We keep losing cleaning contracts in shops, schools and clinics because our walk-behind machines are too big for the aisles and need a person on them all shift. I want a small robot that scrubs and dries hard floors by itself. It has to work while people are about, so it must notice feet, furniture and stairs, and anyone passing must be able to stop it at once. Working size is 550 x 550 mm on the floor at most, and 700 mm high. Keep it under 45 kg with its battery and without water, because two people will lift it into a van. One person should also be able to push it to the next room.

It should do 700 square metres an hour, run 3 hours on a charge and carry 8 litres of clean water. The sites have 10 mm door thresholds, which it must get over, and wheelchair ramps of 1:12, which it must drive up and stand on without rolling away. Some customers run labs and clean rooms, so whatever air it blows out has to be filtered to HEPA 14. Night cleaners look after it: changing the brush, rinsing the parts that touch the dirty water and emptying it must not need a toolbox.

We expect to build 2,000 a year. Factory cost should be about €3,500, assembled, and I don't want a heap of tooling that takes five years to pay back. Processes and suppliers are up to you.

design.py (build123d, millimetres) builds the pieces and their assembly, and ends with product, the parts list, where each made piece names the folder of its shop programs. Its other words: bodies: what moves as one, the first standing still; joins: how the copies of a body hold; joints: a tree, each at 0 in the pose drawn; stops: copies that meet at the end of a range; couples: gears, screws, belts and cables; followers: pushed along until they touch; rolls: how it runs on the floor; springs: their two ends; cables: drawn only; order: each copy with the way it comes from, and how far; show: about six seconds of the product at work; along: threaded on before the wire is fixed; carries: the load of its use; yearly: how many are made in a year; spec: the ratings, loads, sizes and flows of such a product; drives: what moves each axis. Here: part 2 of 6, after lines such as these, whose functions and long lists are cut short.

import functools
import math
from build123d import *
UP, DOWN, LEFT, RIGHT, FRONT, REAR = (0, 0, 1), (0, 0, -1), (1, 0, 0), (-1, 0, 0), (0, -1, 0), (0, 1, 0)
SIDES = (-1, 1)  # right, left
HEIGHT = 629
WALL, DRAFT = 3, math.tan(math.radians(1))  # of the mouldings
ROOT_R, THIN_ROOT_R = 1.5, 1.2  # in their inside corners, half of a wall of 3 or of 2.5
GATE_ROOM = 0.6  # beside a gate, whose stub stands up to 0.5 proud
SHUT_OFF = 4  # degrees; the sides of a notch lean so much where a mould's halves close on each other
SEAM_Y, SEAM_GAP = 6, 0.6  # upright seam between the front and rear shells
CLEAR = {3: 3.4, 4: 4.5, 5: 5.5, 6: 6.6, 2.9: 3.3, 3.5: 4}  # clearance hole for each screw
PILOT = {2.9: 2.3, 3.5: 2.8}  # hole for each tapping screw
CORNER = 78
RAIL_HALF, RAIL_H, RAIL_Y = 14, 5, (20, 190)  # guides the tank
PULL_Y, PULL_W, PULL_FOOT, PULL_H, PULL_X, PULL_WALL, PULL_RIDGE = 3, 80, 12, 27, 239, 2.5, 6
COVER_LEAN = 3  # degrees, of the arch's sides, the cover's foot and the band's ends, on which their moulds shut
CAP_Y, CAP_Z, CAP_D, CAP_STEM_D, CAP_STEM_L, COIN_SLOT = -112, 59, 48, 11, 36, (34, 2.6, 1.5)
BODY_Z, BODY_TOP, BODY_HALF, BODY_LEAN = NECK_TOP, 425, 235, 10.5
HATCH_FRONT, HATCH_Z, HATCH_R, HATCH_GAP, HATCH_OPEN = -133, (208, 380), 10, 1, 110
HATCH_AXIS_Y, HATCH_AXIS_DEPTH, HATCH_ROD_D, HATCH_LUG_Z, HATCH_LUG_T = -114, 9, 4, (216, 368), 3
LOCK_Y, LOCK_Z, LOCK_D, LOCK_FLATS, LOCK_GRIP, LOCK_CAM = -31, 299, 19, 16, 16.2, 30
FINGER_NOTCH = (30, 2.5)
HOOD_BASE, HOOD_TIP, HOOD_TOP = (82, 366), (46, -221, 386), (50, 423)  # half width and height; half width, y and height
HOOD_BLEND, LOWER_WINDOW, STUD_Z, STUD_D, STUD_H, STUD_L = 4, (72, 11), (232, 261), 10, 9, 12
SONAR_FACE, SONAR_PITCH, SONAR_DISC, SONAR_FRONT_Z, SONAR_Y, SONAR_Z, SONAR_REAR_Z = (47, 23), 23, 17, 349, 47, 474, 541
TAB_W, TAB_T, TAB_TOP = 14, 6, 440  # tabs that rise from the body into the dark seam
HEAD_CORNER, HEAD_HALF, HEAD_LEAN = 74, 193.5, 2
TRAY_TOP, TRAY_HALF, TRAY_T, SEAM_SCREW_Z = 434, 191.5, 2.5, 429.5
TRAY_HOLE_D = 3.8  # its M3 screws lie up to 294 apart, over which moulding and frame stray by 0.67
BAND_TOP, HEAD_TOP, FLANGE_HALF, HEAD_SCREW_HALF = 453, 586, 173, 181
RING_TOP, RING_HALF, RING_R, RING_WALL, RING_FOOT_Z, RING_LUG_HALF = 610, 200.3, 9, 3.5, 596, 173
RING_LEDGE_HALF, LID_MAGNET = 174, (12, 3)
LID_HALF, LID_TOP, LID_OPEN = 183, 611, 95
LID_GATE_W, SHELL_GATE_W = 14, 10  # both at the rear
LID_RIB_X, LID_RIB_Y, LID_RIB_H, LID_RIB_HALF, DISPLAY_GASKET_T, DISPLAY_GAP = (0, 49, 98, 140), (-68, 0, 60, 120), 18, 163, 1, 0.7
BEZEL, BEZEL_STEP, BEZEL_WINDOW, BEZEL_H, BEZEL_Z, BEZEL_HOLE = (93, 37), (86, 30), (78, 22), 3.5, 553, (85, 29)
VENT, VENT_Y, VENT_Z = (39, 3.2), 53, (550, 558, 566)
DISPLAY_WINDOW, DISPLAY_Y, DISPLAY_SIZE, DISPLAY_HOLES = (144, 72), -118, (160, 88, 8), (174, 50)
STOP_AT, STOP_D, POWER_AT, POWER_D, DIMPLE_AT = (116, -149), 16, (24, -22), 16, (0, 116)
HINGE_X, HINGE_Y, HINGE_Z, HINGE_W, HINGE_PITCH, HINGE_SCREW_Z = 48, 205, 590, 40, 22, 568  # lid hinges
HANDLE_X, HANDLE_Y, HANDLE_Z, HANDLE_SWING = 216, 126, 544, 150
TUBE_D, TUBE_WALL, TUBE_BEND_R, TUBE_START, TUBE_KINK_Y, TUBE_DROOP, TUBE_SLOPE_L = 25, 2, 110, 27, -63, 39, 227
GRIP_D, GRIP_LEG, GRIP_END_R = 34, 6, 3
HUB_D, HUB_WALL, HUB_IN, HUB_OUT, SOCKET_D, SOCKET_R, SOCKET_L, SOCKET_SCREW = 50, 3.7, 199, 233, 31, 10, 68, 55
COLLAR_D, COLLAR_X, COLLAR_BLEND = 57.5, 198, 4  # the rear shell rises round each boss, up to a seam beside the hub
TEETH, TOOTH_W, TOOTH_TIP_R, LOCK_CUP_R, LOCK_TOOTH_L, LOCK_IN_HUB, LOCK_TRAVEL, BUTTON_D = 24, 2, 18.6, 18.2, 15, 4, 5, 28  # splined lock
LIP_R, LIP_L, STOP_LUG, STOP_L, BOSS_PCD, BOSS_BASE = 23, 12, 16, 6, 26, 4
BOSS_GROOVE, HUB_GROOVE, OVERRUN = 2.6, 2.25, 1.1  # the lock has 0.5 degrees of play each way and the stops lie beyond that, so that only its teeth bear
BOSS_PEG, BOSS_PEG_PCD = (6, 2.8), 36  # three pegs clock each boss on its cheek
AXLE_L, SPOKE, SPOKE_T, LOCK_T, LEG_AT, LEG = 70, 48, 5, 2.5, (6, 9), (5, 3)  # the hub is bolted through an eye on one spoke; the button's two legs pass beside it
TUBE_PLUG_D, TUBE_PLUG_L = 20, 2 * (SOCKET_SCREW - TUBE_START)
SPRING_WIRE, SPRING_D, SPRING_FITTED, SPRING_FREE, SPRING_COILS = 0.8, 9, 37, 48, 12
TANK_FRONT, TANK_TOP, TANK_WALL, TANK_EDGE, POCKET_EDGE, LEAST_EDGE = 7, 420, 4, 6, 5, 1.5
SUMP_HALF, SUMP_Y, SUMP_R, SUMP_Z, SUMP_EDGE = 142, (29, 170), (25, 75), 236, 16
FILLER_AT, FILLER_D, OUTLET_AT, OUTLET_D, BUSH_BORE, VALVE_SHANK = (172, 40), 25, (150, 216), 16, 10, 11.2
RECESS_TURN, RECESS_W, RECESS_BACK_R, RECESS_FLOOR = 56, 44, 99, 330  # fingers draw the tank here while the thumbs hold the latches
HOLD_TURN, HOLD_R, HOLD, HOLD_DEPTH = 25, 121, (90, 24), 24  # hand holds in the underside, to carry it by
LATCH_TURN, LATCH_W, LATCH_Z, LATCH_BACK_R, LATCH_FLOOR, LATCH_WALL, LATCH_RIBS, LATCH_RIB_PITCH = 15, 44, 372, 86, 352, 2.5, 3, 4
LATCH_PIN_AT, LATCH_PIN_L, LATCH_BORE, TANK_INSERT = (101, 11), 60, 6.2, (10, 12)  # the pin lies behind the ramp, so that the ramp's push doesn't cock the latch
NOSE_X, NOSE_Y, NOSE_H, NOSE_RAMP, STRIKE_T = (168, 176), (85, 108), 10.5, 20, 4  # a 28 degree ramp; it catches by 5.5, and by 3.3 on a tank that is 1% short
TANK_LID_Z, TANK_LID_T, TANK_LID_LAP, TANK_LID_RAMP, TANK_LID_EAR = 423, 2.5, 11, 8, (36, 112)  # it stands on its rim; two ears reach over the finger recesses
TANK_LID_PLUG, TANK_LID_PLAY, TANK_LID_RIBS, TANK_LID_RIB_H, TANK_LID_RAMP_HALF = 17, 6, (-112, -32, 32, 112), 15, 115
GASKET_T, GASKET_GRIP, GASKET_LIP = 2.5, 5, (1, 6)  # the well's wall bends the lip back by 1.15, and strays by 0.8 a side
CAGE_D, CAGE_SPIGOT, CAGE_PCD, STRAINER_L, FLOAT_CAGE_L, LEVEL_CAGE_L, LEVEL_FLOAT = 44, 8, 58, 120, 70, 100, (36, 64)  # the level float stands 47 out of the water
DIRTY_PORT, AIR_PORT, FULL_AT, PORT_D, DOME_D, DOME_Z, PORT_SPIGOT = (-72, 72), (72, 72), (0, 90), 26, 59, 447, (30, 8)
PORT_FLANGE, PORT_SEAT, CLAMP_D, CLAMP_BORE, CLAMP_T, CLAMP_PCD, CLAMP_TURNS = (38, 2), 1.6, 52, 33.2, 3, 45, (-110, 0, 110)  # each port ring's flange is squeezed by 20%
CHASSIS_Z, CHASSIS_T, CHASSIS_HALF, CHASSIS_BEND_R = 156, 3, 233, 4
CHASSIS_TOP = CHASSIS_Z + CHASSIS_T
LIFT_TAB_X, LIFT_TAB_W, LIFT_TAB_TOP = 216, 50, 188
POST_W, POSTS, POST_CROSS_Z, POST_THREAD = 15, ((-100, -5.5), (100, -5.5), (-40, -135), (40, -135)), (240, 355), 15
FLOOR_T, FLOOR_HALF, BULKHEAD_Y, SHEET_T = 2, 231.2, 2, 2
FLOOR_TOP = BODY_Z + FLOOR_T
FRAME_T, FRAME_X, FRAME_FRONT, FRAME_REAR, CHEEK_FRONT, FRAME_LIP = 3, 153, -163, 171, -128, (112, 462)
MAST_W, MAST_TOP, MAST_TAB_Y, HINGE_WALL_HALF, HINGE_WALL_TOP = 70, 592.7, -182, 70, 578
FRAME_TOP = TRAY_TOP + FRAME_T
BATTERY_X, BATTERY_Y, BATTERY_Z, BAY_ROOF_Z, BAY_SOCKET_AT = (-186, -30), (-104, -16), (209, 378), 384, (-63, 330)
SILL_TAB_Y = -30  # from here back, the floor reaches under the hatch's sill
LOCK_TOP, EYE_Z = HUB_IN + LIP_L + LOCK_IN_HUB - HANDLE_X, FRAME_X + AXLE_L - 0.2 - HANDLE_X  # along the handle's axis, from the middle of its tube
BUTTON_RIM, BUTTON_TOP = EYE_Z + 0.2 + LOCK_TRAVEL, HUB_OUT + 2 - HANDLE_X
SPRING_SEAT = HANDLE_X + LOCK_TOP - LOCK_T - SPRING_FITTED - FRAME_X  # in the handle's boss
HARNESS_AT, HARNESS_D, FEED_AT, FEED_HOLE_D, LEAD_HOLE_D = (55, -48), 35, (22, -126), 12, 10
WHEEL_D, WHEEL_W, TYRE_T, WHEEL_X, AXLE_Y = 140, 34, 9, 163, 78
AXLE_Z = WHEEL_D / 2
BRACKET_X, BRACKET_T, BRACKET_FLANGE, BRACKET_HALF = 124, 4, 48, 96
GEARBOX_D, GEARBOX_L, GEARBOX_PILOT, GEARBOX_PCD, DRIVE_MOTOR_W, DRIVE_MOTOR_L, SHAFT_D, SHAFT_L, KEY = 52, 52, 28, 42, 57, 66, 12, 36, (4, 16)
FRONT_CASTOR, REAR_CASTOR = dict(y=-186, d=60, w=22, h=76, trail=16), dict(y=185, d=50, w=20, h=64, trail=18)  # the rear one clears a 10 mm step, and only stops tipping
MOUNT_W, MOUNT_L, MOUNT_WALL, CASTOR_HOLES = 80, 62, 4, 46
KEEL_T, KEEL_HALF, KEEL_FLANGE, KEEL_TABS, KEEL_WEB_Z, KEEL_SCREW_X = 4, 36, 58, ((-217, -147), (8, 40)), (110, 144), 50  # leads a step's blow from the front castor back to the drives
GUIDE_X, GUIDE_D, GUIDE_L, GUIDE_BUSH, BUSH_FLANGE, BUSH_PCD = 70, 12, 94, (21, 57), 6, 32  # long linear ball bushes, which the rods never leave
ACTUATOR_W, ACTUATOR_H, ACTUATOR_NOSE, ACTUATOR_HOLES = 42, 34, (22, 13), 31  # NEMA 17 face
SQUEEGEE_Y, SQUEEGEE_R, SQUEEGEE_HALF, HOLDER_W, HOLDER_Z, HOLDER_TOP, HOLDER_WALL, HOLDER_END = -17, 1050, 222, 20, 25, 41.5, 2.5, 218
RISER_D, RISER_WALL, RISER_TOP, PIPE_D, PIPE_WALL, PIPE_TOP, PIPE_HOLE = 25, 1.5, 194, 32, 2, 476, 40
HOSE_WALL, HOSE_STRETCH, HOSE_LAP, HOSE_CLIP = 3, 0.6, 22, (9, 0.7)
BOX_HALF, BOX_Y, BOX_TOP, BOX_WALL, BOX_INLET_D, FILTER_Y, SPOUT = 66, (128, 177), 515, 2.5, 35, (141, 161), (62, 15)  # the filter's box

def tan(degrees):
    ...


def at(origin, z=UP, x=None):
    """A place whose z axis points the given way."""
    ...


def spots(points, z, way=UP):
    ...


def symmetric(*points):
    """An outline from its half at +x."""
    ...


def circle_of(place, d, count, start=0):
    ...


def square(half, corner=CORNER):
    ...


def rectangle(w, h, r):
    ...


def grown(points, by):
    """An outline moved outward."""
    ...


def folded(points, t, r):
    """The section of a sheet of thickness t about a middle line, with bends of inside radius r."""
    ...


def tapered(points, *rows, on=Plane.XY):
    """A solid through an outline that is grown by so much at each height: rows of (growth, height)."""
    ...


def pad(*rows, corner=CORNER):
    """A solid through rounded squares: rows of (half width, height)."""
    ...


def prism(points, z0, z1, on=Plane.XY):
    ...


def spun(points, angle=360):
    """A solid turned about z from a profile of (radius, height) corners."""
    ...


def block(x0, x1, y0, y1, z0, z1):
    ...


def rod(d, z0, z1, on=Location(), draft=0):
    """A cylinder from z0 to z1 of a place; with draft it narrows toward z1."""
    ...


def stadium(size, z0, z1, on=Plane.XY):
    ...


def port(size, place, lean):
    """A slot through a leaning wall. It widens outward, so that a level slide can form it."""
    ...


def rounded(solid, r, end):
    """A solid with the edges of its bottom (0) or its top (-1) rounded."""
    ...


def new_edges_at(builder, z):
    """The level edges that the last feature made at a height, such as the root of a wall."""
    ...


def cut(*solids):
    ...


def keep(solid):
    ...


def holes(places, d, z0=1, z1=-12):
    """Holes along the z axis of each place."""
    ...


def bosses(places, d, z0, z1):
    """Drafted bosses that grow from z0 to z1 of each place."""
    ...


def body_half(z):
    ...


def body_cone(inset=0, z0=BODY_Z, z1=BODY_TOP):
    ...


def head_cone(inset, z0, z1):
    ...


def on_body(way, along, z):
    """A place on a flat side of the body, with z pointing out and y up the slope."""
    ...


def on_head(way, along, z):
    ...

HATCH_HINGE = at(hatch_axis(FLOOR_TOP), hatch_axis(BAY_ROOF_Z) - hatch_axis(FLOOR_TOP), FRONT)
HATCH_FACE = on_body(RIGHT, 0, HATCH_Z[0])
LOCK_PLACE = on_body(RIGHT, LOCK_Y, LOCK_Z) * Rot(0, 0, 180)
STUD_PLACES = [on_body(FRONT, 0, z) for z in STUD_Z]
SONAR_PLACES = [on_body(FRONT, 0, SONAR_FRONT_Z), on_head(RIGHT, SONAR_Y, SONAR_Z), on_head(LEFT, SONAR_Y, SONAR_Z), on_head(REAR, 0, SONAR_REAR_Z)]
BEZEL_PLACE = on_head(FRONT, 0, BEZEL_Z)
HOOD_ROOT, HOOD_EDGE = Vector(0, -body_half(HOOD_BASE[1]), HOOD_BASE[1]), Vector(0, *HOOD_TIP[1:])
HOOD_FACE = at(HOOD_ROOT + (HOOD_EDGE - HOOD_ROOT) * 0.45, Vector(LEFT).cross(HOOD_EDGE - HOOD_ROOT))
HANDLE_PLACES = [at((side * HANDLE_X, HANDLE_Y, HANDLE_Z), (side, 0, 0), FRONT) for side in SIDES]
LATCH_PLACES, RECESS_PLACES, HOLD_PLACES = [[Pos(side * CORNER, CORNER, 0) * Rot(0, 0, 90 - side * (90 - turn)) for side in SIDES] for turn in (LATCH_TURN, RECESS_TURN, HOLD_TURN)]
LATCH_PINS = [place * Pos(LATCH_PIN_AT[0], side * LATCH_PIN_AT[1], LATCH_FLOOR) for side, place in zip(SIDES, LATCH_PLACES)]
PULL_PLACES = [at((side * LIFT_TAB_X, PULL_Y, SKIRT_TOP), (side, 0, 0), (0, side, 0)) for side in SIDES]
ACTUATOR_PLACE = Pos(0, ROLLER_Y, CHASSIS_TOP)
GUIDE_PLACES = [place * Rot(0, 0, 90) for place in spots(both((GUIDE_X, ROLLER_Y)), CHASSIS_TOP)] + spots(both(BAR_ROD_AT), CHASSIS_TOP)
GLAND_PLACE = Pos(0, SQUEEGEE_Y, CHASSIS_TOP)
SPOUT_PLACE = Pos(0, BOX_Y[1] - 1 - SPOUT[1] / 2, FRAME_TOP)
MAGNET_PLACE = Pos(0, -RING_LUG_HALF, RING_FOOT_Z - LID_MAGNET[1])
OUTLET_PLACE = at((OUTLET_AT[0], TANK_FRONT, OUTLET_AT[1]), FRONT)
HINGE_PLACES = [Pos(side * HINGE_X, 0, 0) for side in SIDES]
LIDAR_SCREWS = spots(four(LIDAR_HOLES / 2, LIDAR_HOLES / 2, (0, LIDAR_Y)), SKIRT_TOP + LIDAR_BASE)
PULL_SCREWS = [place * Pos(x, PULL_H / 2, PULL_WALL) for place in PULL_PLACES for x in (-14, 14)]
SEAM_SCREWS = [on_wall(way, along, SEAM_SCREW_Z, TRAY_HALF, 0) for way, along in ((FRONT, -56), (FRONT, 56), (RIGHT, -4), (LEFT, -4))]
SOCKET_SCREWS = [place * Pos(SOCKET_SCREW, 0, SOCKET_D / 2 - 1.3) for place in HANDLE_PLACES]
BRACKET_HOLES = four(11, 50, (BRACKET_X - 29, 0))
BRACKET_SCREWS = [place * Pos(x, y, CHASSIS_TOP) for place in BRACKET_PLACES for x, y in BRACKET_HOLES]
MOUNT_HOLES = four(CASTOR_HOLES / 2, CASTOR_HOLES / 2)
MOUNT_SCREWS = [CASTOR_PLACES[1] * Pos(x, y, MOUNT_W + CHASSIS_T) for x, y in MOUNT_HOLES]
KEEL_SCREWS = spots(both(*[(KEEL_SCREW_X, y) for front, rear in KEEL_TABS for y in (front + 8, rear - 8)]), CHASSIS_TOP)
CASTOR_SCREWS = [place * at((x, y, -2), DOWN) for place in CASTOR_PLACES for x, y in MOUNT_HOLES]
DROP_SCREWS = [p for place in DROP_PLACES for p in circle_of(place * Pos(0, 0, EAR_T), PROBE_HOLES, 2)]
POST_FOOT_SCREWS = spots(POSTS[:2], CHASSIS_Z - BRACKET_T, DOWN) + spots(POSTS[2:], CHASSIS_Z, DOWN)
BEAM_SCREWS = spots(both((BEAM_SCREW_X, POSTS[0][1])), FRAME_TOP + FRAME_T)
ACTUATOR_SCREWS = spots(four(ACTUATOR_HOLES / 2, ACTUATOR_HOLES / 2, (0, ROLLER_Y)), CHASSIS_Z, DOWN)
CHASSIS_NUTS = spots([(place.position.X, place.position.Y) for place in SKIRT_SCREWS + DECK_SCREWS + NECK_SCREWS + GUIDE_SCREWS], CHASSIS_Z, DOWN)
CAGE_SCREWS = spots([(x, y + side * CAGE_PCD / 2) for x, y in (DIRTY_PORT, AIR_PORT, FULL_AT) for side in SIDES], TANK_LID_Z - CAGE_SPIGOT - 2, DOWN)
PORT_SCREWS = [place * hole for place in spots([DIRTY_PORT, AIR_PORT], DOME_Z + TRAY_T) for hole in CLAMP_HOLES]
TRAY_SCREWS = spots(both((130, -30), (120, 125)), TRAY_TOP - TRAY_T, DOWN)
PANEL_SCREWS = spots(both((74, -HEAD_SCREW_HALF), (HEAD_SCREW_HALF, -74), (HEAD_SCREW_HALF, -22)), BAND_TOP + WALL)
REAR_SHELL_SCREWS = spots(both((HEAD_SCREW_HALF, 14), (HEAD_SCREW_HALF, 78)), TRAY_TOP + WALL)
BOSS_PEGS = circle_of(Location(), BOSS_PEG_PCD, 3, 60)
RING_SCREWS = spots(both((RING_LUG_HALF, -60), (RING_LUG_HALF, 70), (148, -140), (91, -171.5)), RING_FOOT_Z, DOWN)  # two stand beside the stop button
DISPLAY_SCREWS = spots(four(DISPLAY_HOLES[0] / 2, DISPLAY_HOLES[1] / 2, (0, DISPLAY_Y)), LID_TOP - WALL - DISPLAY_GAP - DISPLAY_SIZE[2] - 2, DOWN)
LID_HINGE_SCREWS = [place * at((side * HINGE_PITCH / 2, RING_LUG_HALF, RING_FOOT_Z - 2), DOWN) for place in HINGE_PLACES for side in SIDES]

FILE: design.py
def make_cap(drilled=True):
    """The yellow coin-slot cap. It draws the idler plate and the right cover tight on the heads of the bayonet screws."""
    with BuildPart() as cap:
        add(rod(CAP_D, 0, -WALL))
        add(rod(CAP_STEM_D + 0.4, -WALL, -CAP_STEM_L, draft=DRAFT))
        cut(stadium(COIN_SLOT[:2], 1, -COIN_SLOT[2]))
        cut(rod(5.8, -CAP_STEM_L, -WALL - 1, draft=DRAFT))
        if drilled:
            cut(rod(6, -CAP_STEM_L, -CAP_STEM_L + 8))  # seat of an M5 insert
    return cap.part


def make_pull():
    """The blue hat-shaped lifting grip in the lidar slot. Its back wall runs out in a ridge on each foot."""
    depth, t = PULL_X - LIFT_TAB_X, PULL_WALL
    hat = folded(symmetric((PULL_W / 2 + PULL_FOOT, t / 2 + 0.3), (PULL_W / 2 - t / 2, t / 2 + 0.3), (PULL_W / 2 - t / 2, PULL_H - t / 2)), t, 1.5)
    with BuildPart() as pull:
        add(tapered(hat, (0.3, 0), (0, depth)))
        add(prism(symmetric((PULL_W / 2 + PULL_FOOT - 1, 2), (PULL_W / 2 + PULL_FOOT - 1, PULL_RIDGE, 2), (PULL_W / 2 - 1, PULL_RIDGE + 2), (PULL_W / 2 - 1, PULL_H - 1, 3)), 0, t))
        fillet(pull.edges(Select.NEW).filter_by_position(Axis.Z, t - 0.01, t + 0.01), THIN_ROOT_R)
        holes([PULL_PLACES[0].inverse() * place for place in PULL_SCREWS[:2]], CLEAR[5])
    return pull.part


# The body

def sensor_hood(inset):
    """The brow over the lower 3D sensor: an underside, a top and two cheeks."""
    top = Vector(HOOD_TOP[0], -body_half(HOOD_TOP[1]), HOOD_TOP[1])
    root, tip = HOOD_ROOT + Vector(HOOD_BASE[0], 0, 0), Vector(HOOD_TIP)
    cheek = (top - root).cross(tip - root)
    faces = ((root, Plane(HOOD_FACE).z_dir), (tip, Vector(LEFT).cross(top - tip)), (root, cheek), (Vector(-root.X, root.Y, root.Z), Vector(-cheek.X, cheek.Y, cheek.Z)))
    hood = block(-120, 120, -240, -188 + inset, 340, BODY_TOP - WALL - 0.5 * bool(inset))
    for point, out in faces:
        hood = hood.split(Plane(point, z_dir=out).offset(-inset), Keep.BOTTOM)
    nose = hood.vertices().group_by(Axis.Y)[0]
    return hood.fillet(HOOD_BLEND - inset, [edge for edge in hood.edges() if any(corner in nose for corner in edge.vertices())])


def hatch_window(gap):
    """The hatch's outline, as a solid through the right wall."""
    height = (HATCH_Z[1] - HATCH_Z[0]) / math.cos(math.radians(BODY_LEAN))
    shape = [(-20, 0), (-HATCH_FRONT, 0, HATCH_R), (-HATCH_FRONT, height, HATCH_R), (-20, height)]
    lean = -0.6 * DRAFT if gap else DRAFT
    return tapered(shape, (gap - 10 * lean, 10), (gap + 40 * lean, -40), on=HATCH_FACE)


def make_body_shell(drilled=True):
    tab = rectangle(TAB_W, TAB_T, 1)
    with BuildPart() as shell:
        add(body_cone())
        fillet(shell.edges().group_by(Axis.Z)[-1], 1.5)
        add(sensor_hood(0))
        fillet(shell.edges(Select.NEW).filter_by(lambda edge: edge.bounding_box().max.Z < BODY_TOP - WALL), HOOD_BLEND)
        cut(rounded(body_cone(WALL, BODY_Z - 1, BODY_TOP - WALL), ROOT_R, -1), sensor_hood(WALL))
        cut(prism(square(TRAY_HALF - WALL - TAB_T - 1.3, HEAD_CORNER), BODY_TOP - WALL - 1, BODY_TOP + 1))
        add([tapered(tab, (0, BODY_TOP - SEAM_SCREW_Z), (-0.2, TAB_TOP - SEAM_SCREW_Z), on=place * at((0, 0, -WALL - 0.2 - TAB_T / 2), REAR)) for place in SEAM_SCREWS])
        cut(prism([(SEAM_Y, BODY_Z - 1), (SEAM_Y, TAB_TOP), (250, TAB_TOP), (250, BODY_Z - 1)], -250, 250, Plane.YZ))
        cut(hatch_window(HATCH_GAP))
        cut(block(-250, -200, SILL_TAB_Y - 0.5, SEAM_Y, BODY_Z - 1, FLOOR_TOP))  # the sill lies on the floor's tab
        cut(port(SONAR_FACE, SONAR_PLACES[0], BODY_LEAN))
        cut(stadium(LOWER_WINDOW, 8, -8, at(HOOD_FACE.position, FRONT)))
        if drilled:
            holes(STUD_PLACES, CLEAR[5], 1, -WALL - 1)
            holes(SEAM_SCREWS, PILOT[2.9], -WALL, -WALL - TAB_T - 1)
    return shell.part


def hatch_lug(z):
    """The place on the hinge's axis at a height."""
    return HATCH_HINGE * Pos(0, 0, (z - FLOOR_TOP) / Plane(HATCH_HINGE).z_dir.Z)


def battery_stop():
    """An upright rib from the hatch to the battery. It stands square to the hatch."""
    z, y = BATTERY_Z[1] - 18, sum(BATTERY_Y) / 2
    rib = tapered(rectangle(2.2, 22, 1), (0.2, 0), (-0.2, -30), on=on_body(RIGHT, y, z))
    return rib.split(Plane.YZ.offset(BATTERY_X[0] - 0.6), Keep.BOTTOM)


def make_hatch(drilled=True):
    lug = [(5, 5, 4), (-5, 5, 4), (-14, -14), (9, -14)]
    with BuildPart() as hatch:
        add(body_cone().cut(body_cone(WALL, BODY_Z - 1, BODY_TOP + 1)))
        add([prism(lug, 0, HATCH_LUG_T, hatch_lug(z)) & body_cone(1) for z in HATCH_LUG_Z])  # hinge lugs
        keep(hatch_window(0))
        cut(block(-250, 0, SEAM_Y, 50, 0, HEIGHT))
        add(tapered(rectangle(2.5, 60, 1), (0.2, -WALL + 0.5), (0, -LOCK_GRIP + SHEET_T + 0.4), on=LOCK_PLACE * Pos(-LOCK_Y - 5, 0, 0)))  # stop rib
        fillet(hatch.edges(Select.NEW), THIN_ROOT_R)
        add(battery_stop() & body_cone(1))  # keeps the battery in
        fillet(hatch.edges(Select.NEW), THIN_ROOT_R)
        cut(stadium((FINGER_NOTCH[0], 2 * FINGER_NOTCH[1]), 1, -WALL - 1, LOCK_PLACE * Pos(SEAM_Y - LOCK_Y, 0, 0) * Rot(0, 0, 90)))
        cut(rod(LOCK_D + 0.2, 1, -WALL - 1, LOCK_PLACE) & LOCK_PLACE * block(-15, 15, -LOCK_FLATS / 2 - 0.1, LOCK_FLATS / 2 + 0.1, -9, 9))
        if drilled:
            holes([HATCH_HINGE], HATCH_ROD_D + 0.1, 0, 200)  # the rod slides in, and two clips hold the lugs on it
    return hatch.part


# The tank

def sump_outline():
    return symmetric((SUMP_HALF, SUMP_Y[0], SUMP_R[0]), (SUMP_HALF, SUMP_Y[1], SUMP_R[1]))


def tank_pocket(back, w, floor, inset):
    """A pocket in the tank's corner, open above and outward."""
    plan = [(back, -w / 2, 3), (170, -w / 2, 3), (170, w / 2, 3), (back, w / 2, 3)]
    pocket = tapered(plan, (inset, floor - inset), (inset + (TANK_TOP - floor) * DRAFT / 2, TANK_TOP + 1))
    return pocket.fillet(2 + inset, pocket.edges().group_by(Axis.Z)[0])


@functools.cache
def tank_body(inset):
    """The tank's outer surface, or with an inset its inner one."""
    front, depth, edge = TANK_FRONT + inset, TANK_TOP - SUMP_Z, max(POCKET_EDGE - inset, LEAST_EDGE)
    sump = tapered(sump_outline(), (inset - DRAFT * depth, SUMP_Z - inset), (inset, TANK_TOP + 1))
    hold = tapered(rectangle(*HOLD[::-1], HOLD[1] / 2 - 0.5), (inset, BODY_Z - 1), (inset - 1, BODY_Z + HOLD_DEPTH + inset), on=Pos(HOLD_R, 0, 0))
    groove = grown(symmetric((RAIL_HALF + 2, BODY_Z - 6), (RAIL_HALF - 0.2, BODY_Z + RAIL_H + 0.8, 2)), inset)
    r, low = TANK_INSERT[0] / 2 - 0.5 + inset, -TANK_INSERT[1] - 3 - inset
    with BuildPart() as tank:
        add(body_cone(inset, BODY_Z + inset, TANK_TOP - inset))
        cut(block(-250, 250, -250, front, 0, HEIGHT))
        fillet([*tank.edges().group_by(Axis.Z)[0], *tank.edges().group_by(Axis.Z)[-1], *tank.edges().group_by(Axis.Y)[0]], TANK_EDGE - inset)
        cut(*[place * tank_pocket(LATCH_BACK_R - 1, LATCH_W + 1, LATCH_FLOOR, inset) for place in LATCH_PLACES])
        fillet(tank.edges(Select.NEW), edge)
        cut(*[place * tank_pocket(RECESS_BACK_R, RECESS_W, RECESS_FLOOR, inset) for place in RECESS_PLACES])
        fillet(tank.edges(Select.NEW), edge)
        cut(*[place * hold.fillet(6 + inset, hold.edges().group_by(Axis.Z)[-1]) for place in HOLD_PLACES])
        fillet(tank.edges(Select.NEW), edge)
        cut(sump.fillet(SUMP_EDGE + inset, sump.edges().group_by(Axis.Z)[0]))
        fillet(tank.edges(Select.NEW), edge)
        cut(prism(groove, 0, -250, Plane.XZ))
        fillet(tank.edges(Select.NEW), LEAST_EDGE)
        cut(*[place * spun([(0, 1), (r, 1), (r, low, inset), (0, low)]) for place in LATCH_PINS])  # blind bosses, so that no fastening passes the wall
    return tank.part


def make_tank():
    with BuildPart() as tank:
        add(tank_body(0))
        cut(tank_body(TANK_WALL))
        holes(spots([FILLER_AT], TANK_TOP), FILLER_D, 1, -TANK_WALL - 1)
        holes([OUTLET_PLACE], OUTLET_D, 1, -TANK_WALL - 1)
        holes(LATCH_PINS, TANK_INSERT[0], 0, -TANK_INSERT[1] - 0.5)
    return tank.part


def tank_lid_ears(z0, z1):
    wide, reach = TANK_LID_EAR
    return [prism(rectangle(30, wide, 6), z0, z1, place * Pos(reach - 15, 0, 0)) for place in RECESS_PLACES]


def make_tank_lid():
    """Is pushed into the dirty-water well, and carries the strainer and two float cages. Ribs bear the vacuum."""
    cages, top, front = spots([DIRTY_PORT, AIR_PORT, FULL_AT], TANK_LID_Z), TANK_LID_Z + TANK_LID_T, SUMP_Y[0] - TANK_LID_LAP
    half, foot = TANK_LID_RAMP_HALF, TANK_LID_Z - TANK_LID_PLUG
    rib = lambda x: prism([(x + dx, z) for dx, z in symmetric((0.9, TANK_LID_Z), (0.65, TANK_LID_Z - TANK_LID_RIB_H))], 0, -200, Plane.XZ)
    ramp = [(front + 1, top), (front, top), (front - TANK_LID_RAMP, TANK_TOP + 1.2), (front - TANK_LID_RAMP, TANK_TOP), (front - TANK_LID_RAMP / 2, TANK_TOP), (front + 1, TANK_LID_Z)]
    with BuildPart() as lid:
        add(tapered(sump_outline(), (TANK_LID_LAP + 0.1, TANK_TOP), (TANK_LID_LAP, top)))
        cut(tapered(sump_outline(), (TANK_LID_LAP - TANK_LID_T + 0.1, TANK_TOP), (TANK_LID_LAP - TANK_LID_T, TANK_LID_Z)))
        add(prism(ramp, -half, half, Plane.YZ))
        add(tank_lid_ears(TANK_LID_Z, top))
        add(tapered(sump_outline(), (0.3 - TANK_LID_PLAY, TANK_LID_Z), (-TANK_LID_PLAY, foot)))
        fillet(new_edges_at(lid, TANK_LID_Z), THIN_ROOT_R)
        cut(rounded(tapered(sump_outline(), (-TANK_LID_PLAY - 2.2, TANK_LID_Z), (-TANK_LID_PLAY - 2, foot)), THIN_ROOT_R, -1))
        inside = prism(grown(sump_outline(), -TANK_LID_PLAY - 1), foot + GASKET_GRIP + 1, top).fuse(tapered(sump_outline(), (-TANK_LID_PLAY - 6, foot), (-TANK_LID_PLAY - 4, foot + GASKET_GRIP + 1)))
        add([rib(x) & inside for x in TANK_LID_RIBS])
        add([rod(CAGE_D - 0.4, 0, -CAGE_SPIGOT, place, DRAFT / 2) for place in cages])
        fillet(new_edges_at(lid, TANK_LID_Z), THIN_ROOT_R)
        cut(*[rounded(rod(CAGE_D - 4.6, -CAGE_SPIGOT, 0, place, DRAFT), THIN_ROOT_R, -1) for place in cages])
        bosses(CAGE_SCREWS, 6.3, -CAGE_SPIGOT - 2, -2)
        holes(CAGE_SCREWS, PILOT[2.9], 0, -CAGE_SPIGOT - 2.6)
        holes(cages[:2], PORT_D, 4, -1)
    return lid.part


def make_tank_gasket():
    """Grips the edge of the lid's plug. Its lip bears on the well's wall, holds the lid in, and is drawn tighter by the vacuum."""
    t, foot, (reach, rise) = GASKET_T, TANK_LID_Z - TANK_LID_PLUG, GASKET_LIP
    outer, inner, top, wall = -TANK_LID_PLAY, -TANK_LID_PLAY - 2, foot + GASKET_GRIP, sump_outline()
    with BuildPart() as gasket:
        add(tapered(wall, (outer + t, foot - t), (reach, foot + rise), (reach, foot + rise + t)))
        cut(tapered(wall, (outer + t, foot + t / 2), (reach - 0.4, foot + rise + t)))
        add(prism(grown(wall, outer + t), foot, top))
        cut(prism(grown(wall, inner - t), foot - t, top + t))
        cut(prism(grown(wall, outer - 0.1), foot, top).cut(prism(grown(wall, inner + 0.1), foot, top)))
    return gasket.part


def latch_block(inset):
    """The blue slider's block, about the axis of the tank's corner, with thumb ribs along its lower end."""
    face = lambda z: body_half(z) - CORNER - 0.8 - inset
    levels = [] if inset else [LATCH_Z + LATCH_RIB_PITCH * (k + 1) for k in range(LATCH_RIBS)]
    ribs = [point for z in levels for point in ((face(z) + 0.65, z - 0.4), (face(z), z))]
    plan = [(LATCH_BACK_R, -LATCH_W / 2, 3.5), (150, -LATCH_W / 2), (150, LATCH_W / 2), (LATCH_BACK_R, LATCH_W / 2, 3.5)]
    top = TANK_TOP - inset
    return spun([(0, LATCH_Z), (face(LATCH_Z), LATCH_Z), *ribs, (face(top), top), (0, top)]) & tapered(plan, (-inset, LATCH_Z), (-inset - 0.5, top))


def latch_nose(inset, z0):
    """The right latch's nose, whose ramp faces the way that the tank goes in."""
    (x0, x1), (y0, y1), top = NOSE_X, NOSE_Y, TANK_TOP + NOSE_H
    nose = tapered(rectangle(x1 - x0, y1 - y0, 0.5), (-inset, z0), (-inset - 0.15, top - inset), on=Pos(-(x0 + x1) / 2, (y0 + y1) / 2, 0))
    return LATCH_PLACES[0].inverse() * nose.split(Plane((0, y0, TANK_TOP), z_dir=(0, -NOSE_H, NOSE_RAMP)).offset(-inset), Keep.BOTTOM)

def latch_well(by=0):
    """The well for the head of the right latch's pin. It reaches to the side wall."""
    r, (x, y) = 5.5, LATCH_PIN_AT
    wall = y + LATCH_WALL + 0.5 - LATCH_W / 2
    return tapered([(r, r, r - 0.1), (-r, r, r - 0.1), (-r, wall, 1), (r, wall, 1)], (by, TANK_TOP), (by - 0.15, LATCH_FLOOR + LATCH_PIN_L), on=Pos(x, -y, 0))


def make_latch(drilled=True):
    """The right one. It slides on 23 mm of its pin."""
    pin, seat, head = Pos(LATCH_PIN_AT[0], -LATCH_PIN_AT[1], 0), LATCH_FLOOR + SPRING_FITTED, LATCH_FLOOR + LATCH_PIN_L
    with BuildPart() as latch:
        add(latch_block(0))
        add(latch_nose(0, TANK_TOP - 1))
        room = latch_block(LATCH_WALL)
        cut(room.fillet(THIN_ROOT_R, room.edges().filter_by(lambda edge: edge.center().Z > LATCH_Z + 1)), latch_nose(LATCH_WALL, TANK_TOP - LATCH_WALL - 1))
        add(tapered([(8, 7.5, 7.9), (-8, 7.5, 7.9), (-8, -9.5), (8, -9.5)], (0, TANK_TOP - 1), (-0.2, head - LATCH_WALL), on=pin))
        add(rod(11.6, head, seat, pin, DRAFT))
        cut(latch_well(), rod(LATCH_BORE - 0.2, seat, head, pin, DRAFT))
        if drilled:
            holes([pin], LATCH_BORE, seat, head)
    return latch.part


def make_left_latch(drilled=True):
    with BuildPart() as latch:
        add(mirror(make_latch(drilled), Plane.XZ, mode=Mode.PRIVATE))
    return latch.part


# The head

def tray_opening():
    """The tray's rim is open at the rear, for the tank and the exhaust."""
    half, under = NOSE_X[1] + 2, TRAY_TOP - TRAY_T
    return prism(symmetric((half + (under - BODY_TOP) * tan(SHUT_OFF), BODY_TOP), (half, under)), -HEAD_CORNER, -250, Plane.XZ)


def make_tray(drilled=True):
    """The head's floor, whose rim is the dark seam. Two domes hold the port rings and their clamps, and two ribs catch the latches."""
    under, ports, strike = TRAY_TOP - TRAY_T, spots([DIRTY_PORT, AIR_PORT], DOME_Z), NOSE_Y[1] + 0.5
    rib = [(strike, under), (strike + 0.1, BODY_TOP), (strike + STRIKE_T / 2, BODY_TOP), (strike + STRIKE_T - 0.1, BODY_TOP + 1), (strike + STRIKE_T, under)]
    with BuildPart() as tray:
        add(pad((TRAY_HALF + 0.05, BODY_TOP), (TRAY_HALF - 0.05, TRAY_TOP), corner=HEAD_CORNER))
        cut(rounded(pad((TRAY_HALF - WALL + 0.1, BODY_TOP), (TRAY_HALF - WALL, under), corner=HEAD_CORNER), THIN_ROOT_R, -1))
        cut(tray_opening())
        cut(*[tapered(rectangle(1.2, SEAM_GAP, 0), (0, BODY_TOP), (0.1, TRAY_TOP), on=Pos(side * TRAY_HALF, SEAM_Y, 0)) for side in SIDES])  # the upright seam runs through the rim
        add([prism(rib, side * (NOSE_X[0] - 6), side * (TRAY_HALF - 7.5), Plane.YZ) for side in SIDES])
        bosses(ports, DOME_D, under - DOME_Z, TRAY_T)
        fillet(new_edges_at(tray, TRAY_TOP), THIN_ROOT_R)
        cut(*[rounded(rod(DOME_D - 2 * TRAY_T, under - DOME_Z, 0, place, DRAFT), THIN_ROOT_R, -1) for place in ports])
        add([rod(PORT_SPIGOT[0], 0, -PORT_SPIGOT[1], place, DRAFT / 2) for place in ports])
        bosses(PORT_SCREWS, 6, -TRAY_T, -TRAY_T - PORT_SEAT)
        holes(PORT_SCREWS, CLEAR[3], 0, -TRAY_T - PORT_SEAT)
        add(rod(PIPE_D + 0.2, TRAY_T, TRAY_T + HOSE_LAP + 2, ports[0], DRAFT / 2))  # hose spigot
        fillet(new_edges_at(tray, DOME_Z + TRAY_T), THIN_ROOT_R)
        cut(*[rod(PORT_D, -PORT_SPIGOT[1], HOSE_LAP + 5, place, DRAFT / 2) for place in ports])
        add([rod(8, -2 * WALL - (BAND_TOP - WALL - TRAY_TOP), -2 * WALL, place, DRAFT) for place in PANEL_SCREWS])
        bosses(REAR_SHELL_SCREWS, 8, -WALL - TRAY_T, BODY_TOP + 0.3 - FRAME_TOP)
        cut(*[rod(PILOT[3.5] + 0.15, 0, -20, place, 0.6 * DRAFT) for place in PANEL_SCREWS])
        holes(REAR_SHELL_SCREWS, PILOT[3.5])
        holes(TRAY_SCREWS, TRAY_HOLE_D, 1, -4)
        holes(BEAM_SCREWS, 7)  # room for screw tips
        cut(*[prism(rectangle(POST_W + 0.6, POST_W + 0.6, 0.5), 1, -4, place) for place in spots(POSTS, TRAY_TOP)])
        cut(*[place * block(-TAB_W / 2 - 0.3, TAB_W / 2 + 0.3, 0, 6, -WALL - TAB_T - 0.5, -WALL) for place in SEAM_SCREWS])
        cut(stadium([size + 1 for size in SPOUT], 0, -6, SPOUT_PLACE))
        for point, d in (((0, SQUEEGEE_Y), PIPE_HOLE + 5), (HARNESS_AT, HARNESS_D + 9)):
            holes(spots([point], TRAY_TOP), d, 1, -4)
        if drilled:
            holes(SEAM_SCREWS, CLEAR[2.9], 1, -WALL - 0.2)
    return tray.part


def head_half_cut(side, z0, z1):
    """What lies beyond the upright seam, for the front (-1) or rear (1) shells. The seam leans by its draft."""
    seam = [(SEAM_Y + side * SEAM_GAP / 2 + (z - SONAR_Z) * DRAFT * 0.6, z) for z in (z0 - 1, z1 + 1)]
    return prism([*seam, (-side * 250, z1 + 1), (-side * 250, z0 - 1)], -250, 250, Plane.YZ)


def behind_band():
    """The band's ends lean away from the rear shell."""
    end = lambda z: (SEAM_Y - SEAM_GAP / 2 + (TRAY_TOP - SONAR_Z) * DRAFT * 0.6 - (z - TRAY_TOP) * tan(COVER_LEAN), z)
    return prism([end(TRAY_TOP - 1), end(BAND_TOP + 1), (250, BAND_TOP + 1), (250, TRAY_TOP - 1)], -250, 250, Plane.YZ)


def make_band():
    with BuildPart() as band:
        add(pad((HEAD_HALF + 0.2, TRAY_TOP), (HEAD_HALF - 0.1, BAND_TOP), corner=HEAD_CORNER))
        cut(rounded(pad((HEAD_HALF - WALL + 0.2, TRAY_TOP), (HEAD_HALF - WALL - 0.1, BAND_TOP - WALL), corner=HEAD_CORNER), ROOT_R, -1))
        cut(prism(square(FLANGE_HALF, HEAD_CORNER), TRAY_TOP, BAND_TOP), behind_band())
        holes(PANEL_SCREWS, CLEAR[3.5])
    return band.part


def head_wall(side, z0):
    """Half of the head's wall, with an inward flange at its foot."""
    with BuildPart() as wall:
        add(head_cone(0, z0, HEAD_TOP))
        cut(rounded(head_cone(WALL, z0 + WALL, HEAD_TOP + 1), ROOT_R, 0))
        cut(prism(square(FLANGE_HALF, HEAD_CORNER), z0, HEAD_TOP), head_half_cut(side, z0, HEAD_TOP))
    return wall.part


def make_panel():
    with BuildPart() as panel:
        add(head_wall(-1, BAND_TOP))
        cut(port(BEZEL_HOLE, BEZEL_PLACE, HEAD_LEAN))
        holes(PANEL_SCREWS, CLEAR[3.5])
    return panel.part


def make_bezel():
    with BuildPart() as bezel:
        add(tapered(rectangle(*BEZEL, BEZEL[1] / 2), (0, 0), (-0.2, BEZEL_H)))
        fillet(bezel.edges().group_by(Axis.Z)[-1], 2)
        add(stadium([size - 0.2 for size in BEZEL_HOLE], 0, -WALL))
        cut(tapered(rectangle(*BEZEL_WINDOW, BEZEL_WINDOW[1] / 2), (0, -WALL), (1, BEZEL_H)))
        cut(tapered(rectangle(*BEZEL_STEP, BEZEL_STEP[1] / 2), (0, BEZEL_H - 1), (0.5, BEZEL_H)))
    return bezel.part


def make_rear_shell():
    with BuildPart() as shell:
        add(head_wall(1, TRAY_TOP))
        for place in HANDLE_PLACES:
            add(rod(COLLAR_D, FRAME_X - HANDLE_X, COLLAR_X - HANDLE_X, place, 0.6 * DRAFT).cut(head_cone(1, TRAY_TOP, HEAD_TOP)))
            fillet(shell.edges(Select.NEW), COLLAR_BLEND)
        cut(head_cone(WALL, TRAY_TOP - 1, BAND_TOP) & block(-HINGE_WALL_HALF - 1, HINGE_WALL_HALF + 1, 0, 250, 0, HEIGHT))  # passes the frame's rear wall
        cut(*[port(SONAR_FACE, place, HEAD_LEAN) for place in SONAR_PLACES[1:]])
        cut(*[port(VENT, on_head(way, VENT_Y, z), HEAD_LEAN) for way in (RIGHT, LEFT) for z in VENT_Z])
        cut(*[rod(HUB_D + 1.4, COLLAR_X - HANDLE_X, FRAME_X - HANDLE_X, place, 0.6 * DRAFT) for place in HANDLE_PLACES])
        holes(REAR_SHELL_SCREWS, CLEAR[3.5])
        cut(*[place * prism(symmetric((HINGE_W / 2 + 0.3, HINGE_SCREW_Z - 7.5, 1), (HINGE_W / 2 + 0.3, RING_TOP)), 0, -250, Plane.XZ) for place in HINGE_PLACES])  # the hinges lie on the frame
    return shell.part


def ring_notches():
    """The light ring's outer wall is open over each hinge."""
    half = HINGE_W / 2 + 1
    notch = symmetric((half + (RING_FOOT_Z - HEAD_TOP) * tan(SHUT_OFF), HEAD_TOP), (half, RING_FOOT_Z))
    return [place * prism(notch, 6 - RING_HALF, -250, Plane.XZ) for place in HINGE_PLACES]


def ring_gate_room():
    """The light ring's rim clears the gate on the rear shell's top edge."""
    return block(-SHELL_GATE_W / 2 - 3, SHELL_GATE_W / 2 + 3, RING_HALF - 6, RING_HALF + 1, HEAD_TOP, HEAD_TOP + GATE_ROOM)


def make_light_ring():
    """A channel of opal plastic, open below, round the LED strip. The lid is bedded in sealant on a ledge all round."""
    inner, seats = LID_HALF + 0.3, RING_SCREWS + [place * Pos(0, 0, -2) for place in LID_HINGE_SCREWS]
    with BuildPart() as ring:
        add(pad((RING_HALF, HEAD_TOP), (RING_HALF - 0.5, RING_TOP), corner=HEAD_CORNER))
        fillet(ring.edges().group_by(Axis.Z)[-1], RING_R)
        room = pad((RING_HALF - RING_WALL, HEAD_TOP), (RING_HALF - RING_WALL - 0.4, RING_TOP - RING_WALL), corner=HEAD_CORNER)
        cut(room.fillet(RING_R - RING_WALL, room.edges().group_by(Axis.Z)[-1]))
        add(pad((inner + WALL - 0.3, RING_FOOT_Z), (inner + WALL, RING_TOP - 1), corner=HEAD_CORNER))
        cut(pad((inner - 0.2, RING_FOOT_Z + WALL), (inner, RING_TOP), corner=HEAD_CORNER))
        cut(prism(square(RING_LEDGE_HALF, HEAD_CORNER), RING_FOOT_Z, RING_TOP))
        add([rod(12, 0, -WALL, place) for place in seats])
        add(rod(LID_MAGNET[0] + 4.5, LID_MAGNET[1] + WALL, 0, MAGNET_PLACE, DRAFT))
        holes([MAGNET_PLACE], LID_MAGNET[0] + 0.2, 0, LID_MAGNET[1])
        holes(seats, CLEAR[3.5], 1, -4)
        cut(*ring_notches(), ring_gate_room())
        cut(tapered(rectangle(LID_GATE_W + 6, 2 * GATE_ROOM, 0.5), (0, LID_TOP - WALL - 1), (0.1, RING_TOP), on=Pos(0, LID_HALF, 0)))  # room for the lid's gate
    return ring.part


def lid_ribs():
    """A deep grid, which carries the stop button and a leaning hand. It steps up over the ring's ledge."""
    under, ledge = LID_TOP - WALL, RING_FOOT_Z + WALL
    rib = lambda v, start, plane: prism([(v + dv, z) for dv, z in symmetric((1, under), (0.8, under - LID_RIB_H))], start, -200, plane)
    lines = [rib(x, 200 if abs(x) > DISPLAY_HOLES[0] / 2 + 6 else -LID_RIB_Y[0], Plane.XZ) for x in {side * x for x in LID_RIB_X for side in SIDES}] + [rib(y, 200, Plane.YZ) for y in LID_RIB_Y]
    room = pad((LID_RIB_HALF - 6, under - LID_RIB_H), (LID_RIB_HALF, ledge + 0.5), corner=HEAD_CORNER).fuse(prism(square(LID_HALF - 1.5, HEAD_CORNER), ledge + 0.5, under))
    return [line & room for line in lines]


def make_lid():
    under, ledge, display = LID_TOP - WALL, RING_FOOT_Z + WALL, DISPLAY_GAP + DISPLAY_SIZE[2] + 2
    with BuildPart() as lid:
        add(prism(square(LID_HALF, HEAD_CORNER), under, LID_TOP))
        fillet(lid.edges().group_by(Axis.Z)[-1], 1)
        add(pad((LID_HALF - 0.45, ledge), (LID_HALF - 0.3, under), corner=HEAD_CORNER))
        cut(pad((LID_HALF - 2.4, ledge), (LID_HALF - 2.55, under), corner=HEAD_CORNER))
        add(lid_ribs())
        feet = spots([(p.position.X, p.position.Y) for p in RING_SCREWS + LID_HINGE_SCREWS], ledge)
        bosses(feet, 7.5, under - ledge, 0)
        holes(feet, PILOT[3.5], 0, under - ledge + 0.6)
        bosses(DISPLAY_SCREWS, 6.5, -display, -2)
        holes(DISPLAY_SCREWS, PILOT[2.9], 0, -display - 0.6)
        cut(tapered(rectangle(*DISPLAY_WINDOW, 2), (0, under), (1, LID_TOP), on=Pos(0, DISPLAY_Y, 0)))
        holes(spots([STOP_AT], LID_TOP), STOP_D + 0.2, 1, -WALL)
        holes(spots([POWER_AT], LID_TOP), POWER_D + 0.2, 1, -WALL)
        holes(spots([DIMPLE_AT], LID_TOP), 14, 1, -0.6)
    return lid.part


def display_gasket_outlines():
    return rectangle(*DISPLAY_SIZE[:2], 2), rectangle(*[size + 1 for size in DISPLAY_WINDOW], 2)


def make_display_gasket():
    outer, inner = display_gasket_outlines()
    with BuildPart() as gasket:
        add(prism(outer, 0, DISPLAY_GASKET_T))
        cut(prism(inner, 0, DISPLAY_GASKET_T))
    return gasket.part


# The handle. Boss, hub and lock button lie along z; the hub's socket points along x.

def splines(z0, z1, tooth, start=0):
    """Drafted teeth of the given section, that grow from z0 to z1."""
    return [tapered(tooth, (abs(z1 - z0) * DRAFT / 2, z0), (0, z1), on=place) for place in circle_of(Location(), 0, TEETH, start)]


def wedge_tooth(groove):
    """The section of an inner tooth that leaves parallel grooves for the lock ring's teeth."""
    half = lambda r: r * tan(180 / TEETH) - groove / 2 / math.cos(math.pi / TEETH)
    root = HUB_D / 2 - HUB_WALL + 0.5
    return [(TOOTH_TIP_R, -half(TOOTH_TIP_R), 0.4), (root, -half(root)), (root, half(root)), (TOOTH_TIP_R, half(TOOTH_TIP_R), 0.4)]


def sector(r0, r1, angle, z0, z1):
    """A piece of a ring about -x."""
    return Rot(0, 0, 180 - angle / 2) * spun([(r0, z0), (r1, z0), (r1, z1), (r0, z1)], angle)


def make_boss():
    length, bore = HUB_IN - FRAME_X, HUB_D / 2 - HUB_WALL
    with BuildPart() as boss:
        add(spun([(0, 0), (HUB_D / 2 - 0.5, 0), (HUB_D / 2, length), (LIP_R, length), (LIP_R - 0.1, length + LIP_L), (bore, length + LIP_L), (bore - 0.5, BOSS_BASE, ROOT_R), (0, BOSS_BASE)]))
        add(rod(14, BOSS_BASE, SPRING_SEAT + 2, draft=DRAFT))
        fillet(new_edges_at(boss, BOSS_BASE), ROOT_R)
        add(splines(BOSS_BASE, length + LIP_L, wedge_tooth(BOSS_GROOVE)))
        haunch = prism([(-1.3, 0), (0.7, 0), (0.7, 2)], -1.2, 1.2, Plane.XZ)  # at the foot of each tooth, just clear of the screws' heads
        add([place * Pos(TOOTH_TIP_R, 0, BOSS_BASE) * haunch for place in circle_of(Location(), 0, TEETH)])
        cut(sector(TOOTH_TIP_R - 1, HUB_D, HANDLE_SWING + STOP_LUG + 2 * OVERRUN, length + LIP_L - STOP_L, length + LIP_L))  # the ends of this gap stop the hub's lug
        bosses(BOSS_PEGS, BOSS_PEG[0], 0, -BOSS_PEG[1])
        cut(rod(SPRING_D + 0.6, SPRING_SEAT, SPRING_SEAT + 2), rod(8.5, 0, SPRING_SEAT - 2.5, draft=DRAFT))
        holes([Pos(0, 0, SPRING_SEAT)], 6.2, 1, -4)
        holes(circle_of(Pos(0, 0, BOSS_BASE), BOSS_PCD, 3), CLEAR[5])
    return boss.part


def socket_bore():
    return rod(TUBE_D + 0.9, SOCKET_L, 0, at((0, 0, 0), LEFT), 0.55 * DRAFT)


def make_hub():
    """Turns on the boss's lip. A shoulder bolt through its eye holds it to the frame's cheek; the rim of the button's well stops the lock ring."""
    z0, z1, r = HUB_IN + 0.1 - HANDLE_X, HUB_OUT - HANDLE_X, HUB_D / 2
    bore, end, socket = r - HUB_WALL, z1 - 3.5, at((0, 0, 0), LEFT)
    well, eye, rim = BUTTON_D / 2 + GATE_ROOM, EYE_Z, LOCK_TOP
    spoke = [(0, -3.5), (0, 3.5), (-well - 0.5, well * tan(SPOKE / 2)), (-well - 1, 0), (-well - 0.5, -well * tan(SPOKE / 2))]
    barrel = spun([(0, z0), (r - 0.2, z0), (r, 0), (r - 0.6, z1, 5), (0, z1)])
    w = SOCKET_D / 2 - 0.2
    with BuildPart() as hub:
        add(prism(symmetric((w - 0.2, -w, SOCKET_R), (w, 0), (w - 0.2, w, SOCKET_R)), 0, SOCKET_L, socket))
        fillet(hub.edges().group_by(Axis.X)[-1], 1.5)
        cut(socket_bore())
        add(barrel)
        cut(spun([(0, z0), (LIP_R + 0.3, z0), (LIP_R + 0.12, z0 + LIP_L + 0.2), (bore, z0 + LIP_L + 0.2), (bore - 0.3, end, 1.5), (0, end)]))
        add(splines(end, z0 + LIP_L + 0.2, wedge_tooth(HUB_GROOVE)))
        add(sector(bore + 0.1, r - 1, STOP_LUG, z0 + LIP_L - STOP_L + 0.3, z0 + LIP_L + 0.3))
        add(rod(2 * well + 5, end, rim, draft=DRAFT))
        cut(spun([(0, rim), (well + 0.1, rim), (well, eye), (well + 0.15, z1), (0, z1)]))
        add([rod(12, eye, eye - SPOKE_T, draft=DRAFT), tapered(spoke, (0, eye), (-0.1, eye - SPOKE_T))])
        holes([Pos(0, 0, eye)], 6.3, 1, -SPOKE_T - 1)
        screw = Pos(SOCKET_SCREW, 0, SOCKET_D / 2 - 1.3)
        holes([screw], 8, 0, 3)
        holes([screw], CLEAR[4], 0, -5)
    return hub.part


def make_lock_ring():
    """Its teeth join boss and hub until the button is pressed."""
    top, r, t = LOCK_TOP, LOCK_CUP_R, LOCK_T
    z0, tip, w = top - LOCK_TOOTH_L, HUB_D / 2 - HUB_WALL - 0.6, TOOTH_W / 2
    with BuildPart() as lock:
        add(spun([(r - t, z0), (r, z0), (r - 0.2, top), (3.15, top), (3.15, top - t), (r - t - 0.2, top - t)]))
        add(splines(z0, top, [(r - 1, -w), (tip, -w, 0.4), (tip, w, 0.4), (r - 1, w)], 180 / TEETH))
        cut(*[Pos(LEG_AT[0], side * (LEG_AT[1] - 0.3), top) * block(-1.6, 1.6, -LEG[1] / 2 - 0.4, LEG[1] / 2 + 0.4, -t, 0) for side in SIDES])
    return lock.part


def make_lock_button():
    """The blue button. Its two legs snap into the lock ring."""
    seat, top, b, t = LOCK_TOP, BUTTON_TOP, BUTTON_D / 2, LOCK_T
    rim, face, barb = BUTTON_RIM, LEG[1] / 2, seat - t - 0.05
    hook = [(-face + 0.05, seat), (face - 0.05, seat), (face - 0.05, barb), (face + 0.6, barb), (face - 0.6, barb - 3), (-face + 0.15, barb - 3)]
    with BuildPart() as button:
        add(spun([(b - t, rim), (b, rim), (b - 0.1, top, 1.5), (0, top), (0, top - t), (b - t - 0.1, top - t)]))
        for side in SIDES:
            leg = Pos(LEG_AT[0], side * LEG_AT[1], 0) * Rot(0, 0, 90 - side * 90)
            add(tapered(rectangle(*LEG, 0.3), (0.16, top - t), (0, seat), on=leg))
            add(leg * prism(hook, -1.5, 1.5, Plane.YZ))
    return button.part


def handle_path():
    """The tube's middle line, from the right socket to the left."""
    slope = Vector(0, -math.cos(math.radians(TUBE_DROOP)), -math.sin(math.radians(TUBE_DROOP)))
    leg = [Vector(HANDLE_X, HANDLE_Y - TUBE_START, HANDLE_Z), kink := Vector(HANDLE_X, TUBE_KINK_Y, HANDLE_Z), kink + slope * TUBE_SLOPE_L]
    with BuildLine() as path:
        FilletPolyline(*[Vector(-p.X, p.Y, p.Z) for p in leg], *leg[::-1], radius=TUBE_BEND_R)
    return path.wire()


def swept(path, outer, inner):
    start = Plane(path @ 0, z_dir=path % 0)
    return Solid.sweep(Face(Wire.make_circle(outer / 2, start), [Wire.make_circle(inner / 2, start)]), path)


def make_handle_tube():
    with BuildPart() as tube:
        add(swept(handle_path(), TUBE_D, TUBE_D - 2 * TUBE_WALL))
        holes(SOCKET_SCREWS, CLEAR[4], 0, -8)
    return tube.part


def make_tube_plug():
    """Lies in each end of the tube, and takes the cross screw."""
    with BuildPart() as plug:
        add(rod(TUBE_PLUG_D, 0, TUBE_PLUG_L))
        holes([at((0, 0, TUBE_PLUG_L / 2), LEFT)], 4, -TUBE_PLUG_D, TUBE_PLUG_D)
    return plug.part


def make_grip():
    path = handle_path()
    covered = 2 * (HANDLE_X - TUBE_BEND_R) + math.pi * TUBE_BEND_R + 2 * GRIP_LEG
    with BuildPart() as grip:
        add(swept(path.trim(0.5 - covered / path.length / 2, 0.5 + covered / path.length / 2), GRIP_D, TUBE_D))
        fillet([edge for end in grip.faces().filter_by(GeomType.PLANE) for edge in end.outer_wire().edges()], GRIP_END_R)
    return grip.part


def make_stud():
    """A charging contact, with an M5 shank."""
    with BuildPart() as stud:
        add(spun([(0, -STUD_L), (2, -STUD_L), (2.5, 0.5 - STUD_L), (2.5, -1.5), (1.9, -1.5), (1.9, 0), (STUD_D / 2, 0), (STUD_D / 2, 4), (1, STUD_H), (0, STUD_H)]))
    return stud.part



def make_chassis():
    t, r = CHASSIS_T, CHASSIS_BEND_R
    root = LIFT_TAB_X - t - r
    with BuildPart() as chassis:
        add(prism(square(CHASSIS_HALF), CHASSIS_Z, CHASSIS_TOP))
        for side in SIDES:  # a tab on each side for the lifting grips, between two reliefs
            notch = [(side * x, PULL_Y + y, *rest) for x, y, *rest in ((root - 4, -LIFT_TAB_W / 2 - 4, 1.9), (250, -LIFT_TAB_W / 2 - 4), (250, LIFT_TAB_W / 2 + 4), (root - 4, LIFT_TAB_W / 2 + 4, 1.9))]
            cut(prism(notch, CHASSIS_Z, CHASSIS_TOP))
            tab = folded([(side * (root - 6), CHASSIS_Z + t / 2), (side * (LIFT_TAB_X - t / 2), CHASSIS_Z + t / 2), (side * (LIFT_TAB_X - t / 2), LIFT_TAB_TOP)], t, r)
            add(prism(tab, -PULL_Y - LIFT_TAB_W / 2, -PULL_Y + LIFT_TAB_W / 2, Plane.XZ))
        holes(PULL_SCREWS, 6.4, 0, -6)  # clinch nuts
        holes(CHASSIS_NUTS, 5.4, 0, -CHASSIS_T)  # clinch nuts
        holes(LIDAR_SCREWS + DROP_SCREWS, 3, 1, -15)
        holes(BRACKET_SCREWS + MOUNT_SCREWS + KEEL_SCREWS, CLEAR[5])
        holes(POST_FOOT_SCREWS, CLEAR[6])
        holes(ACTUATOR_SCREWS, CLEAR[3])
        holes([ACTUATOR_PLACE], ACTUATOR_NOSE[0] + 0.3)
        holes(GUIDE_PLACES, GUIDE_BUSH[0] + 0.6)  # each bush is tightened where its rod puts it
        holes([GLAND_PLACE], RISER_D + 4)
        holes(spots([HARNESS_AT], CHASSIS_TOP), HARNESS_D)
        holes(spots([FEED_AT], CHASSIS_TOP), FEED_HOLE_D)
    return chassis.part


def make_drive_bracket():
    """Carries a gearmotor, and a rear post above it. Its origin lies under the middle of the axle."""
    t, low = BRACKET_T, AXLE_Z - GEARBOX_D / 2 - 6
    section = folded([(BRACKET_X - BRACKET_FLANGE, CHASSIS_Z - t / 2), (BRACKET_X - t / 2, CHASSIS_Z - t / 2), (BRACKET_X - t / 2, low)], t, t)
    gearbox = at((BRACKET_X, 0, AXLE_Z), LEFT, UP)
    with BuildPart() as bracket:
        add(prism(section, -BRACKET_HALF, BRACKET_HALF, Plane.XZ))
        keep(prism(symmetric((30, low, 16), (BRACKET_HALF, CHASSIS_Z - 26, 10), (BRACKET_HALF, CHASSIS_TOP)), 0, 130, Plane.YZ))
        holes([gearbox], GEARBOX_PILOT + 0.2)
        cut(*[rod(CLEAR[5], 1, -6, place) for place in circle_of(gearbox, GEARBOX_PCD, 4, 45)])
        holes(spots(BRACKET_HOLES, CHASSIS_Z), 5, 1, -5)
        holes(spots([(POSTS[1][0], side * (AXLE_Y - POSTS[1][1])) for side in SIDES], CHASSIS_Z), CLEAR[6], 1, -5)
    return bracket.part


def make_keel():
    """A hat that carries the front castor. Its two webs run back over the brush deck, and are screwed to the chassis at both ends."""
    t, (low, high), ((nose, fore), (aft, tail)) = KEEL_T, KEEL_WEB_Z, KEEL_TABS
    foot, heel = CHASSIS_Z - MOUNT_W, FRONT_CASTOR["y"] + MOUNT_L / 2
    hat = folded(symmetric((KEEL_FLANGE, CHASSIS_Z - t / 2), (KEEL_HALF - t / 2, CHASSIS_Z - t / 2), (KEEL_HALF - t / 2, foot + t / 2))[::-1], t, t)
    side = [(nose, foot - 1), (heel, foot - 1), (heel, foot + 2 * t + 2), (heel + 20, low, 12), (aft - 30, low, 30), (tail, low + 16, 6), (tail, CHASSIS_TOP),
            (aft, CHASSIS_TOP), (aft, high, 3), (fore, high, 3), (fore, CHASSIS_TOP), (nose, CHASSIS_TOP)]
    with BuildPart() as keel:
        add(prism(hat, -nose, -tail, Plane.XZ))
        keep(prism(side, -KEEL_FLANGE, KEEL_FLANGE, Plane.YZ))
        holes(KEEL_SCREWS + CASTOR_SCREWS[:4], 5, 0, -8)
    return keel.part


def make_castor_mount():
    """Carries the rear castor."""
    with BuildPart() as mount:
        with BuildSketch(Plane.XZ):
            with Locations((0, MOUNT_W / 2)):
                RectangleRounded(MOUNT_W, MOUNT_W, 2 * MOUNT_WALL)
                RectangleRounded(MOUNT_W - 2 * MOUNT_WALL, MOUNT_W - 2 * MOUNT_WALL, MOUNT_WALL, mode=Mode.SUBTRACT)
        extrude(amount=MOUNT_L / 2, both=True)
        holes(spots(MOUNT_HOLES, 0), 5, 0, MOUNT_W)
    return mount.part

def tapped_blind(d, core, depth):
    """A tapped hole down from z = 0, with the tap drill's end below it."""
    return spun([(0, 0), (d / 2, 0), (d / 2, -depth), (core / 2, -depth), (core / 2, -depth - 3), (0, -depth - 3 - core * 0.3)])


def make_post():
    length = TRAY_TOP - CHASSIS_TOP
    with BuildPart() as post:
        Box(POST_W, POST_W, length, align=(Align.CENTER, Align.CENTER, Align.MIN))
        cut(*[place * tapped_blind(6, 5, POST_THREAD) for place in (Pos(0, 0, length), at((0, 0, 0), DOWN))])
        holes([at((0, 0, z - CHASSIS_TOP), FRONT) for z in POST_CROSS_Z], 4, -POST_W, POST_W)
    return post.part
